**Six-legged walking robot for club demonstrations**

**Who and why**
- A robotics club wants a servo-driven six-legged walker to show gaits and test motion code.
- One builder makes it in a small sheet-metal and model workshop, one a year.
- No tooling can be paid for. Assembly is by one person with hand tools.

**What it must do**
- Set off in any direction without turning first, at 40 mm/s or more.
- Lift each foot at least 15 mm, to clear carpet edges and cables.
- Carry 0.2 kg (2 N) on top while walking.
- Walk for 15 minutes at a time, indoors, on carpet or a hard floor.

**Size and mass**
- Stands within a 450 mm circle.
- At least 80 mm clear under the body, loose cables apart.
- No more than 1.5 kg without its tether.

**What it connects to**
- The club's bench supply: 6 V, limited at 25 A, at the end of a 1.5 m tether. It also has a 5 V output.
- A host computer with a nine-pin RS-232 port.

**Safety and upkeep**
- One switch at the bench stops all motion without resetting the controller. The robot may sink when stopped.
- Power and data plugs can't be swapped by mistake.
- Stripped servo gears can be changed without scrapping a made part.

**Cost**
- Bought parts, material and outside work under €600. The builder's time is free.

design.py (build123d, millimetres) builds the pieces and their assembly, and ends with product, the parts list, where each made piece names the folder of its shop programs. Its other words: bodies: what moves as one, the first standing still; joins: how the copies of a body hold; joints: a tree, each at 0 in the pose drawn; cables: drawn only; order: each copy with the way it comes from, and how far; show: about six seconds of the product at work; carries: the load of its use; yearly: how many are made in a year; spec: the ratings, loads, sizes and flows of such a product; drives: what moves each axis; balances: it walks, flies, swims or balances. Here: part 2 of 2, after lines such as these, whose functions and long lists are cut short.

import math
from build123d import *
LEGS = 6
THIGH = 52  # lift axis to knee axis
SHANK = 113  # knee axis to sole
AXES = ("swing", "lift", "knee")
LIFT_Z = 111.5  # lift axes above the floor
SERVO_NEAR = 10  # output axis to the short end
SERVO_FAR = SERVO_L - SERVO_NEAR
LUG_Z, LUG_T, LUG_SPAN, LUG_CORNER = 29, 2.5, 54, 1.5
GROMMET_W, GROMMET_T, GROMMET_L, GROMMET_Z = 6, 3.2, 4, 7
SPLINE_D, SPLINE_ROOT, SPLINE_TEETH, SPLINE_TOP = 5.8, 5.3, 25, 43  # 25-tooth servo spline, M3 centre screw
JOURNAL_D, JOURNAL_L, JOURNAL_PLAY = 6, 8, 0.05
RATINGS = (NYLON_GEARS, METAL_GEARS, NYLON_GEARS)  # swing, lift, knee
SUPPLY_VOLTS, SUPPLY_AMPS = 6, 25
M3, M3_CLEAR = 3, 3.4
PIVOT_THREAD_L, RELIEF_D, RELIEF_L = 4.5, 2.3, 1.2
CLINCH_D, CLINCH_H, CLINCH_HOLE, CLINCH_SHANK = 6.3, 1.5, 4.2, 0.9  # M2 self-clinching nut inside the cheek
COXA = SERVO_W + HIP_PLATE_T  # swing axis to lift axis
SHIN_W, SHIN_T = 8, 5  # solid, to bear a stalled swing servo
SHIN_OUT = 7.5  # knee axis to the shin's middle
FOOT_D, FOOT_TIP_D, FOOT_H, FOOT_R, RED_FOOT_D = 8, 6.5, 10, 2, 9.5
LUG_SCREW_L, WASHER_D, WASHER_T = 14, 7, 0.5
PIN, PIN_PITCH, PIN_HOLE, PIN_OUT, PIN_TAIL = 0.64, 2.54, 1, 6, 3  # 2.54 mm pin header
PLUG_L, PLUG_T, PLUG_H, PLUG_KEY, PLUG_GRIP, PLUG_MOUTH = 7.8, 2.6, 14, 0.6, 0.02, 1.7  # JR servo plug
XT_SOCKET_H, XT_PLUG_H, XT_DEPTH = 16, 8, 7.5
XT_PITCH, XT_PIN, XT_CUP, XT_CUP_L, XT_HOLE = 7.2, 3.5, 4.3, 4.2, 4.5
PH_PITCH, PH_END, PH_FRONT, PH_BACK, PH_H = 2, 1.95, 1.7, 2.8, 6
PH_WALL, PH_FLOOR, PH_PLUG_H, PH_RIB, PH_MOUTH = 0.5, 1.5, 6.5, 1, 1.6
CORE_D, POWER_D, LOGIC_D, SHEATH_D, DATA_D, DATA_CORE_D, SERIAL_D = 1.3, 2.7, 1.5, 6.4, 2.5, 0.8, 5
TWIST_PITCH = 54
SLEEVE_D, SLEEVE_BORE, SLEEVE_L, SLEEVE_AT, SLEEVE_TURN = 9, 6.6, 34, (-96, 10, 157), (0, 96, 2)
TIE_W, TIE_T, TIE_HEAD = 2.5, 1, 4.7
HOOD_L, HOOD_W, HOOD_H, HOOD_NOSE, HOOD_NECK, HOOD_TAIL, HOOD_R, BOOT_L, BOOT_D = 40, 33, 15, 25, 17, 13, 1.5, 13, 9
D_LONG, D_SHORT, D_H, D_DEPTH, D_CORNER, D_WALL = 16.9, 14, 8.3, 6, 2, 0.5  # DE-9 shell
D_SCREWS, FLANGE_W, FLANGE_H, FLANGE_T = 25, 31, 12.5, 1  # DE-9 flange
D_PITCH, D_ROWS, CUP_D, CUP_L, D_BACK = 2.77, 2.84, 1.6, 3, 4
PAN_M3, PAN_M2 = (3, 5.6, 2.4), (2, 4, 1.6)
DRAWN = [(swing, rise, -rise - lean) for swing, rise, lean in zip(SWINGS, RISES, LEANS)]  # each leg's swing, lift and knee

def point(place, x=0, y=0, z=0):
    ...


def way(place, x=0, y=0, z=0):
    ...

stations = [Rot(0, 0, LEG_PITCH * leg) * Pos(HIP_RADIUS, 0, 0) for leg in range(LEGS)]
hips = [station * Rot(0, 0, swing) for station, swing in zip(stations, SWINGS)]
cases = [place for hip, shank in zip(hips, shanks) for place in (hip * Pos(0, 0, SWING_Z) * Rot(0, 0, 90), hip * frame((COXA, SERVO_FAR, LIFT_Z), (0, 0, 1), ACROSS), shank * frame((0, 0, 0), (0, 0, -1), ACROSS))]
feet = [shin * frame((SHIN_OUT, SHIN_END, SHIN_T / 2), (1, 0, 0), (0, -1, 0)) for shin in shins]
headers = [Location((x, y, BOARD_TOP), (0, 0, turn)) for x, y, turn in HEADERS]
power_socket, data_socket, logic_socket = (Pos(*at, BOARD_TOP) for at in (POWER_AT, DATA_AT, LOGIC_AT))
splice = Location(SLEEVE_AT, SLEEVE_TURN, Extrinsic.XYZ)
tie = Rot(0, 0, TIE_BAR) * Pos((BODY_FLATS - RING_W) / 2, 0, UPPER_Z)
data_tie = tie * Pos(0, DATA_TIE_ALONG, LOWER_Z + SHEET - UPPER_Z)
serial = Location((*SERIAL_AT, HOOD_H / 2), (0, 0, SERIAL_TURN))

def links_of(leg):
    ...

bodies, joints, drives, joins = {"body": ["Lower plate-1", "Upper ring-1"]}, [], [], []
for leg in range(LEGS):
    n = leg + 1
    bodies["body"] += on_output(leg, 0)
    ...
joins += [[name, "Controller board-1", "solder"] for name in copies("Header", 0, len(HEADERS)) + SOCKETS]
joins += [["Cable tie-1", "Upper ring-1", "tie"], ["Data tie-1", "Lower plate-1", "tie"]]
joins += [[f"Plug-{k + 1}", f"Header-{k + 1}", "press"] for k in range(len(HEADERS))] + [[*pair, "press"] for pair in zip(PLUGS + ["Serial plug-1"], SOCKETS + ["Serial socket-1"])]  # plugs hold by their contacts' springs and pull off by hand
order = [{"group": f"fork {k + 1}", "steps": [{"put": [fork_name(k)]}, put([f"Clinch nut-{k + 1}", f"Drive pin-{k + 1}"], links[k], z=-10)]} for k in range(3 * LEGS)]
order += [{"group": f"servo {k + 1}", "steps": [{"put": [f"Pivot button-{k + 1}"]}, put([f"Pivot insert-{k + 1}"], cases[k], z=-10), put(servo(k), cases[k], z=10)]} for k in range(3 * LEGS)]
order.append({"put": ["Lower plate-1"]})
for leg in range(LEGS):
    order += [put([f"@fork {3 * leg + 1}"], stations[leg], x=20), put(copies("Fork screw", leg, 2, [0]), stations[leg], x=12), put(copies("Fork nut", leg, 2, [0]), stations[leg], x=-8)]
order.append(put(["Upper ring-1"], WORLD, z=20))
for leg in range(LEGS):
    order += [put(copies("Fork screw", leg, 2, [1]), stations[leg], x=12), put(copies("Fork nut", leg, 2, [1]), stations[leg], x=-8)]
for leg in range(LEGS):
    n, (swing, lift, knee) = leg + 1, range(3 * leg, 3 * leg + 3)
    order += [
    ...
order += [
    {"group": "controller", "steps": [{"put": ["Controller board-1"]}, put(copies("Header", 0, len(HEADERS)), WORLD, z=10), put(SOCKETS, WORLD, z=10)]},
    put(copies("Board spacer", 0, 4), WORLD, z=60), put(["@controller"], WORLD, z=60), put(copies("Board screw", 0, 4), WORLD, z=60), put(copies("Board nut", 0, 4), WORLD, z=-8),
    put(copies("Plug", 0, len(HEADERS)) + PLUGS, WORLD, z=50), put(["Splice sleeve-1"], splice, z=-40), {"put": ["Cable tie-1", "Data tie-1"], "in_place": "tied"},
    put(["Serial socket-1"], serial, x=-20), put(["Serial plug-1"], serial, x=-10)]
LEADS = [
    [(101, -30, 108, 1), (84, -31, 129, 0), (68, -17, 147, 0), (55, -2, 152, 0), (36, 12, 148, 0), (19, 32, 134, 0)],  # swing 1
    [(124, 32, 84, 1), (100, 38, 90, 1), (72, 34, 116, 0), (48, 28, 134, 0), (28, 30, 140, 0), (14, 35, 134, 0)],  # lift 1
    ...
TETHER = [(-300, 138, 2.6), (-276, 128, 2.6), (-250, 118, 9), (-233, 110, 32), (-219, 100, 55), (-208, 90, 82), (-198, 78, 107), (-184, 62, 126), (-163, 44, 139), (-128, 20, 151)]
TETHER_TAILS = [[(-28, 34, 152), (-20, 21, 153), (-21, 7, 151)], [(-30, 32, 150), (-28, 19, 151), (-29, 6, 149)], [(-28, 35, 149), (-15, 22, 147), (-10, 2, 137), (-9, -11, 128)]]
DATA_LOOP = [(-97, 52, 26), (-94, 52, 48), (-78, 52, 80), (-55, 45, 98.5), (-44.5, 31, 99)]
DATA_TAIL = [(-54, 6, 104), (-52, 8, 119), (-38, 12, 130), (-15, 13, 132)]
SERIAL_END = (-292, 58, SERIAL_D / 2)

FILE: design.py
def route(start, middle, end):
    """Body, point and heading along a cable; both ends come with their headings."""
    spots = [start[1], *(Vector(p) for _, p in middle), end[1]]
    headings = [((b - a).normalized() + (c - b).normalized()).normalized() for a, b, c in zip(spots, spots[1:], spots[2:])]
    return [start, *((body, p, h) for (body, _), p, h in zip(middle, spots[1:], headings)), end]


def beside(path, side):
    """A direction across the cable at each point of it, carried along without twist."""
    return [side := (side - heading * side.dot(heading)).normalized() for _, _, heading in path]


def ribbon(path, first, last):
    """The three cores of a flat lead that lies along first at its start and spreads to a plug's pins along last."""
    twist = beside(path, first)[-1].get_signed_angle(last, path[-1][2])
    if abs(twist) > 90:
        first, twist = -first, twist - math.copysign(180, twist)
    steps = len(path) - 1
    sides = [side.rotate(Axis((0, 0, 0), heading), twist * k / steps) * (PIN_PITCH if k == steps else CORE_D) for k, (side, (_, _, heading)) in enumerate(zip(beside(path, first), path))]
    return [{"d": CORE_D, "finish": colour, "through": [(body, p + side * core, heading) for (body, p, heading), side in zip(path, sides)]}
            for core, colour in ((-1, "#f58a3c plastic"), (0, "#ec4e1e plastic"), (1, "#c4561e plastic"))]  # signal, supply, ground


def plug_top(k):
    return "body", point(headers[k], z=PIN_PITCH + PLUG_H), Vector(0, 0, -1)


def servo_lead(k):
    chain = links_of(k // 3)
    grommet = chain[3 if k % 3 == 2 else 1], point(cases[k], -SERVO_NEAR - GROMMET_L, 0, GROMMET_Z), way(cases[k], x=-1)
    return ribbon(route(grommet, [(chain[link], p) for *p, link in LEADS[k]], plug_top(k)), way(cases[k], y=1), way(headers[k], x=1))


def tether():
    """Three twisted wires from the bench to the splice, a sheathed cable from there through the tie, and its cores into the power and logic plugs."""
    along = way(splice, z=1)
    joint = "body", point(splice, z=SLEEVE_L / 2), along
    line = Spline(*TETHER, point(splice), tangents=(Vector(TETHER[1]) - Vector(TETHER[0]), along))
    steps = round(4 * line.length / TWIST_PITCH)
    path = [("body", line @ (k / steps), line % (k / steps)) for k in range(steps + 1)]
    gripped, stripped = [("body", point(tie, 0, y, SHEATH_D / 2), way(tie, y=-1)) for y in (TIE_W / 2, -TIE_W)]
    wires = [{"d": SHEATH_D, "finish": "grey plastic", "through": [joint, ("body", point(splice, z=SLEEVE_L), along), gripped, stripped]}]
    ends = [  # servo supply, common return, logic supply
        ("#f08030 plastic", POWER_D, point(power_socket, XT_PITCH / 2, 0, XT_SOCKET_H + XT_PLUG_H)),
        ("#58b848 plastic", POWER_D, point(power_socket, -XT_PITCH / 2, 0, XT_SOCKET_H + XT_PLUG_H)),
        ("#d8dc48 plastic", LOGIC_D, point(logic_socket, -PH_PITCH / 2, 0, PH_FLOOR + PH_PLUG_H))]
    for core, ((colour, tail_d, end), tail) in enumerate(zip(ends, TETHER_TAILS)):
        laid = [("body", p + side.rotate(Axis((0, 0, 0), heading), 90 * k + 120 * core) * POWER_D / math.sqrt(3)) for k, ((_, p, heading), side) in enumerate(zip(path, beside(path, Vector(0, 0, 1))))]
        wires.append({"d": POWER_D, "finish": colour, "through": route((*laid[0], path[0][2]), laid[1:], joint)})
        wires.append({"d": tail_d, "finish": colour, "through": route(stripped, [("body", p) for p in tail], ("body", end, Vector(0, 0, -1)))})
    return wires


def data_link():
    """The host's cable, and the lead from the socket's cups 2, 3 and 5 through its tie to the plug on the board."""
    cups, along = serial * Pos(D_DEPTH + FLANGE_T + D_BACK + CUP_L, 0, D_ROWS / 2), way(serial, x=1)
    boot = "body", point(serial, -HOOD_L - BOOT_L), -along
    top, down = point(data_socket, z=PH_FLOOR + PH_PLUG_H), Vector(0, 0, -1)
    start, end = ("body", point(cups, 9, 0, 3), way(cups, 1, 0, 1).normalized()), ("body", top - down * 10, down)
    gripped = [("body", point(data_tie, 0, y, DATA_D / 2), way(data_tie, y=1)) for y in (-TIE_W, TIE_W / 2)]
    lead = route(start, [("body", p) for p in DATA_LOOP], gripped[0]) + route(gripped[1], [("body", p) for p in DATA_TAIL], end)
    cores = [through for cup, pin in ((-1, -1), (0, 0), (2, 1)) for through in ([("body", point(cups, y=cup * D_PITCH), along), start], [end, ("body", top + way(data_socket, x=pin * PH_PITCH), down)])]
    return [{"d": DATA_D, "finish": "black rubber", "through": lead}, *({"d": DATA_CORE_D, "finish": "black plastic", "through": through} for through in cores),
            {"d": SERIAL_D, "finish": "#e6dfc4 plastic", "through": [boot, ("body", point(serial, -HOOD_L - BOOT_L - 45, 12, -4.5), Vector(-1, 0.2, 0).normalized()), ("body", SERIAL_END, Vector(-1, 0.3, 0).normalized())]}]


STRIDE, STEP_HEIGHT = 22, 22  # a foot's travel each way from its place, and its rise


def foot_at(leg, dx, dy, dz):
    """Joint values that move a sole from its place by dx, dy, dz."""
    sole = (stations[leg].inverse() * Pos(dx, dy, dz) * feet[leg] * Pos(0, 0, -FOOT_H)).position
    side = SERVO_FAR - LUG_Z + SHIN_T / 2
    reach = math.sqrt(sole.X**2 + sole.Y**2 - side**2)
    out, up, shank = reach - COXA, sole.Z - LIFT_Z, math.hypot(SHIN_OUT, SHANK)
    far = math.hypot(out, up)
    swing = math.atan2(sole.Y, sole.X) - math.atan2(side, reach)
    lift = math.atan2(up, out) + math.acos((THIGH**2 + far**2 - shank**2) / (2 * THIGH * far))
    knee = math.acos((THIGH**2 + shank**2 - far**2) / (2 * THIGH * shank)) - math.pi / 2 - math.atan2(SHIN_OUT, SHANK)
    return {f"{name} {leg + 1}": round(math.degrees(angle) - drawn, 1) for name, angle, drawn in zip(AXES, (swing, lift, knee), DRAWN[leg])}


def tripod_gait(bearing):
    """One cycle toward a bearing: three feet swing forward through the air while the other three push back."""
    dx, dy, _ = Vector(1, 0).rotate(Axis.Z, bearing)
    phases = [(0, STEP_HEIGHT), (STRIDE, 0), (0, 0), (-STRIDE, 0)]
    return [{"move": {joint: value for leg in range(LEGS) for ahead, high in [phases[(k + 2 * (leg % 2)) % 4]] for joint, value in foot_at(leg, ahead * dx, ahead * dy, high).items()}, "seconds": 0.4} for k in range(4)]


STAND = {joint["name"]: 0 for joint in joints}
show = tripod_gait(-45) + tripod_gait(-45) + tripod_gait(180) + [
    {"move": STAND, "seconds": 0.4},
    {"move": {"swing 6": 24, "lift 6": 40, "knee 6": 45}, "seconds": 0.6},
    {"move": {"swing 6": -22, "knee 6": -5}, "seconds": 0.6},
    {"move": STAND, "seconds": 0.5}]


def female(d, pitch, start, end):
    return [{"male": False, "d": d, "pitch": pitch, "from": [0, 0, start], "to": [0, 0, end]}]


def male_m3(start, end):
    return [{"male": True, "d": M3, "pitch": 0.5, "from": [0, 0, start], "to": [0, 0, end]}]


SERVO = "hobby servo, standard 40 x 20 x 37, 42 g, nylon gears, 4.8 to 6 V, 0.54 N m, 1 A at stall"
LIFT_SERVO = "hobby servo standard 55 g, metal gears, 1 N m, 4.8 to 6 V, 2 A at stall"
CASE = {"material": "PA6-GF30", "finish": "black plastic"}  # it bears over 100 MPa; a stalled swing servo puts 45 on the lug that carries the shin
OUTPUT_THREAD = female(M3, 0.5, SPLINE_TOP, SPLINE_TOP - JOURNAL_L)
PH = {"material": "PA6", "finish": "white plastic", "grams": 0.2}
XT60 = {"material": "PA6", "finish": "black plastic", "grams": 3.4}
TIE = {"bought": "cable tie 2.5 x 100, nylon, 80 N", "material": "PA6", "finish": "white plastic", "grams": 0.2, "flexible": True}
ALUMINIUM = {"material": "aluminium 5052-H32", "finish": "aluminium"}

product = {
    "name": "Tethered hexapod walker",
    "yearly": 1,
    "pieces": {
        "Lower plate": {"folder": "lower_plate", **ALUMINIUM},
        "Upper ring": {"folder": "upper_ring", **ALUMINIUM},
        "Hip fork": {"folder": "hip_fork", **ALUMINIUM},
        "Hip plate": {"folder": "hip_plate", **ALUMINIUM},
        "Thigh fork": {"folder": "thigh_fork", **ALUMINIUM},
        "Shin": {"folder": "shin", **ALUMINIUM},
        "Pivot button": {"folder": "pivot_button", "material": "ABS", "finish": "black plastic"},
        "Pivot screw": {"folder": "pivot_screw", "material": "brass C360", "finish": "brass", "threads": male_m3(-RELIEF_L, -PIVOT_THREAD_L)},  # threadlocker on its thread, grease on its shoulder
        "Controller board": {"folder": "controller_board", "material": "FR4", "finish": "#c9a85c plastic"},
        "Servo case": {"bought": SERVO, **CASE, "grams": 40},
        "Servo output": {"bought": SERVO, "material": "PA6", "finish": "white plastic", "grams": 2, "threads": OUTPUT_THREAD},
        "Lift servo case": {"bought": LIFT_SERVO, **CASE, "grams": 53.8},
        "Lift servo output": {"bought": LIFT_SERVO, "material": "brass", "finish": "brass", "grams": 1.2, "threads": OUTPUT_THREAD},
        "Horn": {"bought": "heavy single-arm horn for a 25-tooth spline, 22 mm, three 2.5 mm holes", "material": "PA6", "finish": "white plastic", "grams": 0.7},
        "Horn screw": {"bought": "ISO7045 M3x8", "finish": "blackened steel"},
        "Arm screw": {"bought": "ISO7045 M2x5"},  # with threadlocker
        "Clinch nut": {"bought": "self-clinching nut M2, for a 4.2 hole", "material": "steel", "finish": "zinc steel", "grams": 0.4, "threads": female(PAN_M2[0], 0.4, CLINCH_H, -CLINCH_SHANK)},
        "Drive pin": {"bought": "grooved pin 2.5 x 4, round head, steel, ISO 8746", "material": "mild steel", "finish": "zinc steel", "grams": 0.25},
        "Pivot insert": {"bought": "INSERT M3x5"},
        "Fork screw": {"bought": "ISO7045 M3x8"},
        "Fork nut": {"bought": "ISO10511 M3"},
        "Lug screw": {"bought": "pan head screw M3 x 14 with captive 7 mm washer, ISO 10644, yellow zinc", "material": "steel", "finish": "brass", "grams": 1.2, "threads": male_m3(0, WASHER_T - LUG_SCREW_L)},
        "Lug nut": {"bought": "ISO10511 M3"},
        "Foot": {"bought": "push-on rubber end cap, bore 4, outside 8, 10 long", "material": "rubber", "finish": "black rubber", "grams": 0.4},
        "Red foot": {"bought": "push-on rubber end cap, bore 4, outside 9.5, 10 long, red", "material": "rubber", "finish": "#f03018 plastic", "grams": 0.7},
        "Board spacer": {"bought": "round spacer M3 x 4, bore 3.2, outside 6, nylon", "material": "PA6", "finish": "white plastic", "grams": 0.1},
        "Board screw": {"bought": "ISO7045 M3x12"},
        "Board nut": {"bought": "ISO10511 M3"},
        "Header": {"bought": "pin header 1x3, 2.54 mm pitch, straight, 3 A", "material": "brass", "finish": "black plastic", "grams": 0.2},
        "Plug": {"bought": "JR plug, 3 poles, 2.54 mm pitch, 3 A", "material": "PA6", "finish": "black plastic", "grams": 0.5},  # each servo's own plug, on an open header as on any servo controller; turned round, it meets a 1k resistor, and neither side comes to harm
        "Power socket": {"bought": "XT60 connector, male, upright on the board, 2 poles, 30 A", **XT60},
        "Power plug": {"bought": "XT60 plug, female, 2 poles, 30 A", **XT60},
        "Data socket": {"bought": "JST PH shrouded header B3B-PH-K-S, 3 poles, 2 A", **PH},
        "Data plug": {"bought": "JST PH plug PHR-3, 3 poles, 2 A", **PH},
        "Logic socket": {"bought": "JST PH shrouded header B2B-PH-K-S, 2 poles, 2 A", **PH},
        "Logic plug": {"bought": "JST PH plug PHR-2, 2 poles, 2 A", **PH},
        "Splice sleeve": {"bought": "heat-shrink sleeve over the tether's splice", "material": "PVC", "finish": "#2fb47c plastic", "grams": 0.7},
        "Cable tie": TIE,
        "Data tie": TIE,
        "Serial plug": {"bought": "DE-9 serial cable plug, hooded", "material": "PVC", "finish": "#e6dfc4 plastic", "grams": 20},
        "Serial socket": {"bought": "DE-9 socket with solder cups and jack posts", "material": "steel", "finish": "brass", "grams": 5},
    },
    "bodies": bodies,
    "joins": joins,
    "joints": joints,
    "drives": drives,
    "balances": True,  # it walks; without power it sinks
    "order": order,
    "show": show,
    # Rails; the bench supply (6 V, limited at 25 A) and the host are off board, and their cables end on the floor
    #   +6 V, 9 A at work and 24 A with all servos stalled: supply - stop switch at the bench, which cuts every drive - orange wire, 2.5 mm2
    #     - keyed 30 A plug J20 - copper bus - a resettable fuse for each servo - middle pin of J1 to J18. Green, 2.5 mm2, is the common
    #     return. At 24 A a tether of 1.5 m and the fuse leave a servo 5.3 V; it needs 4.8.
    #   +5 V, 40 mA: supply, ahead of the stop switch - 0.5 A fuse at the bench - yellow wire - keyed plug J22 - diode D2 - regulator U3
    #     (LP38693, stable on ceramic capacitors) - microcontroller U1 and RS-232 driver U2. It returns through the green wire,
    #     and meets the servo rail nowhere on the robot.
    # Drives: leg n has swing, lift and knee on J(3n-2), J(3n-1) and J(3n), each through its own three-core lead (pulse, supply, return)
    #   and a 3 A plug. Stalled, a lift servo draws 2 A and the others 1 A. H-bridge and potentiometer are inside each servo; there are no brakes.
    # Data: host - beige cable - DE-9 plug and socket - black three-core lead (pins 2, 3 and 5) - keyed plug J19, which fits no other socket.
    "cables": [core for k in range(3 * LEGS) for core in servo_lead(k)] + tether() + data_link(),
    "carries": [{"on": ["Upper ring-1"], "newtons": 2}],  # a light load on top
    "spec": {
        "grams": 1200,
        "volts": SUPPLY_VOLTS,
        "watts": SUPPLY_VOLTS * LEGS * sum(amps for *_, amps in RATINGS),
        "loads": [  # what a stalled servo puts on a foot: lift, swing, knee
            {"on": "Shin-1", "newtons": 16.8, "way": [0, 0, 1], "at": point(feet[0])},
            {"on": "Shin-1", "newtons": 6.6, "way": way(hips[0], y=1), "at": point(feet[0])},
            {"on": "Shin-1", "newtons": 4.8, "way": way(hips[0], x=1), "at": point(feet[0])},
            *({"joint": f"{name} 1", "newton_metres": stall} for name, (stall, *_) in zip(AXES, RATINGS))],
    },
}
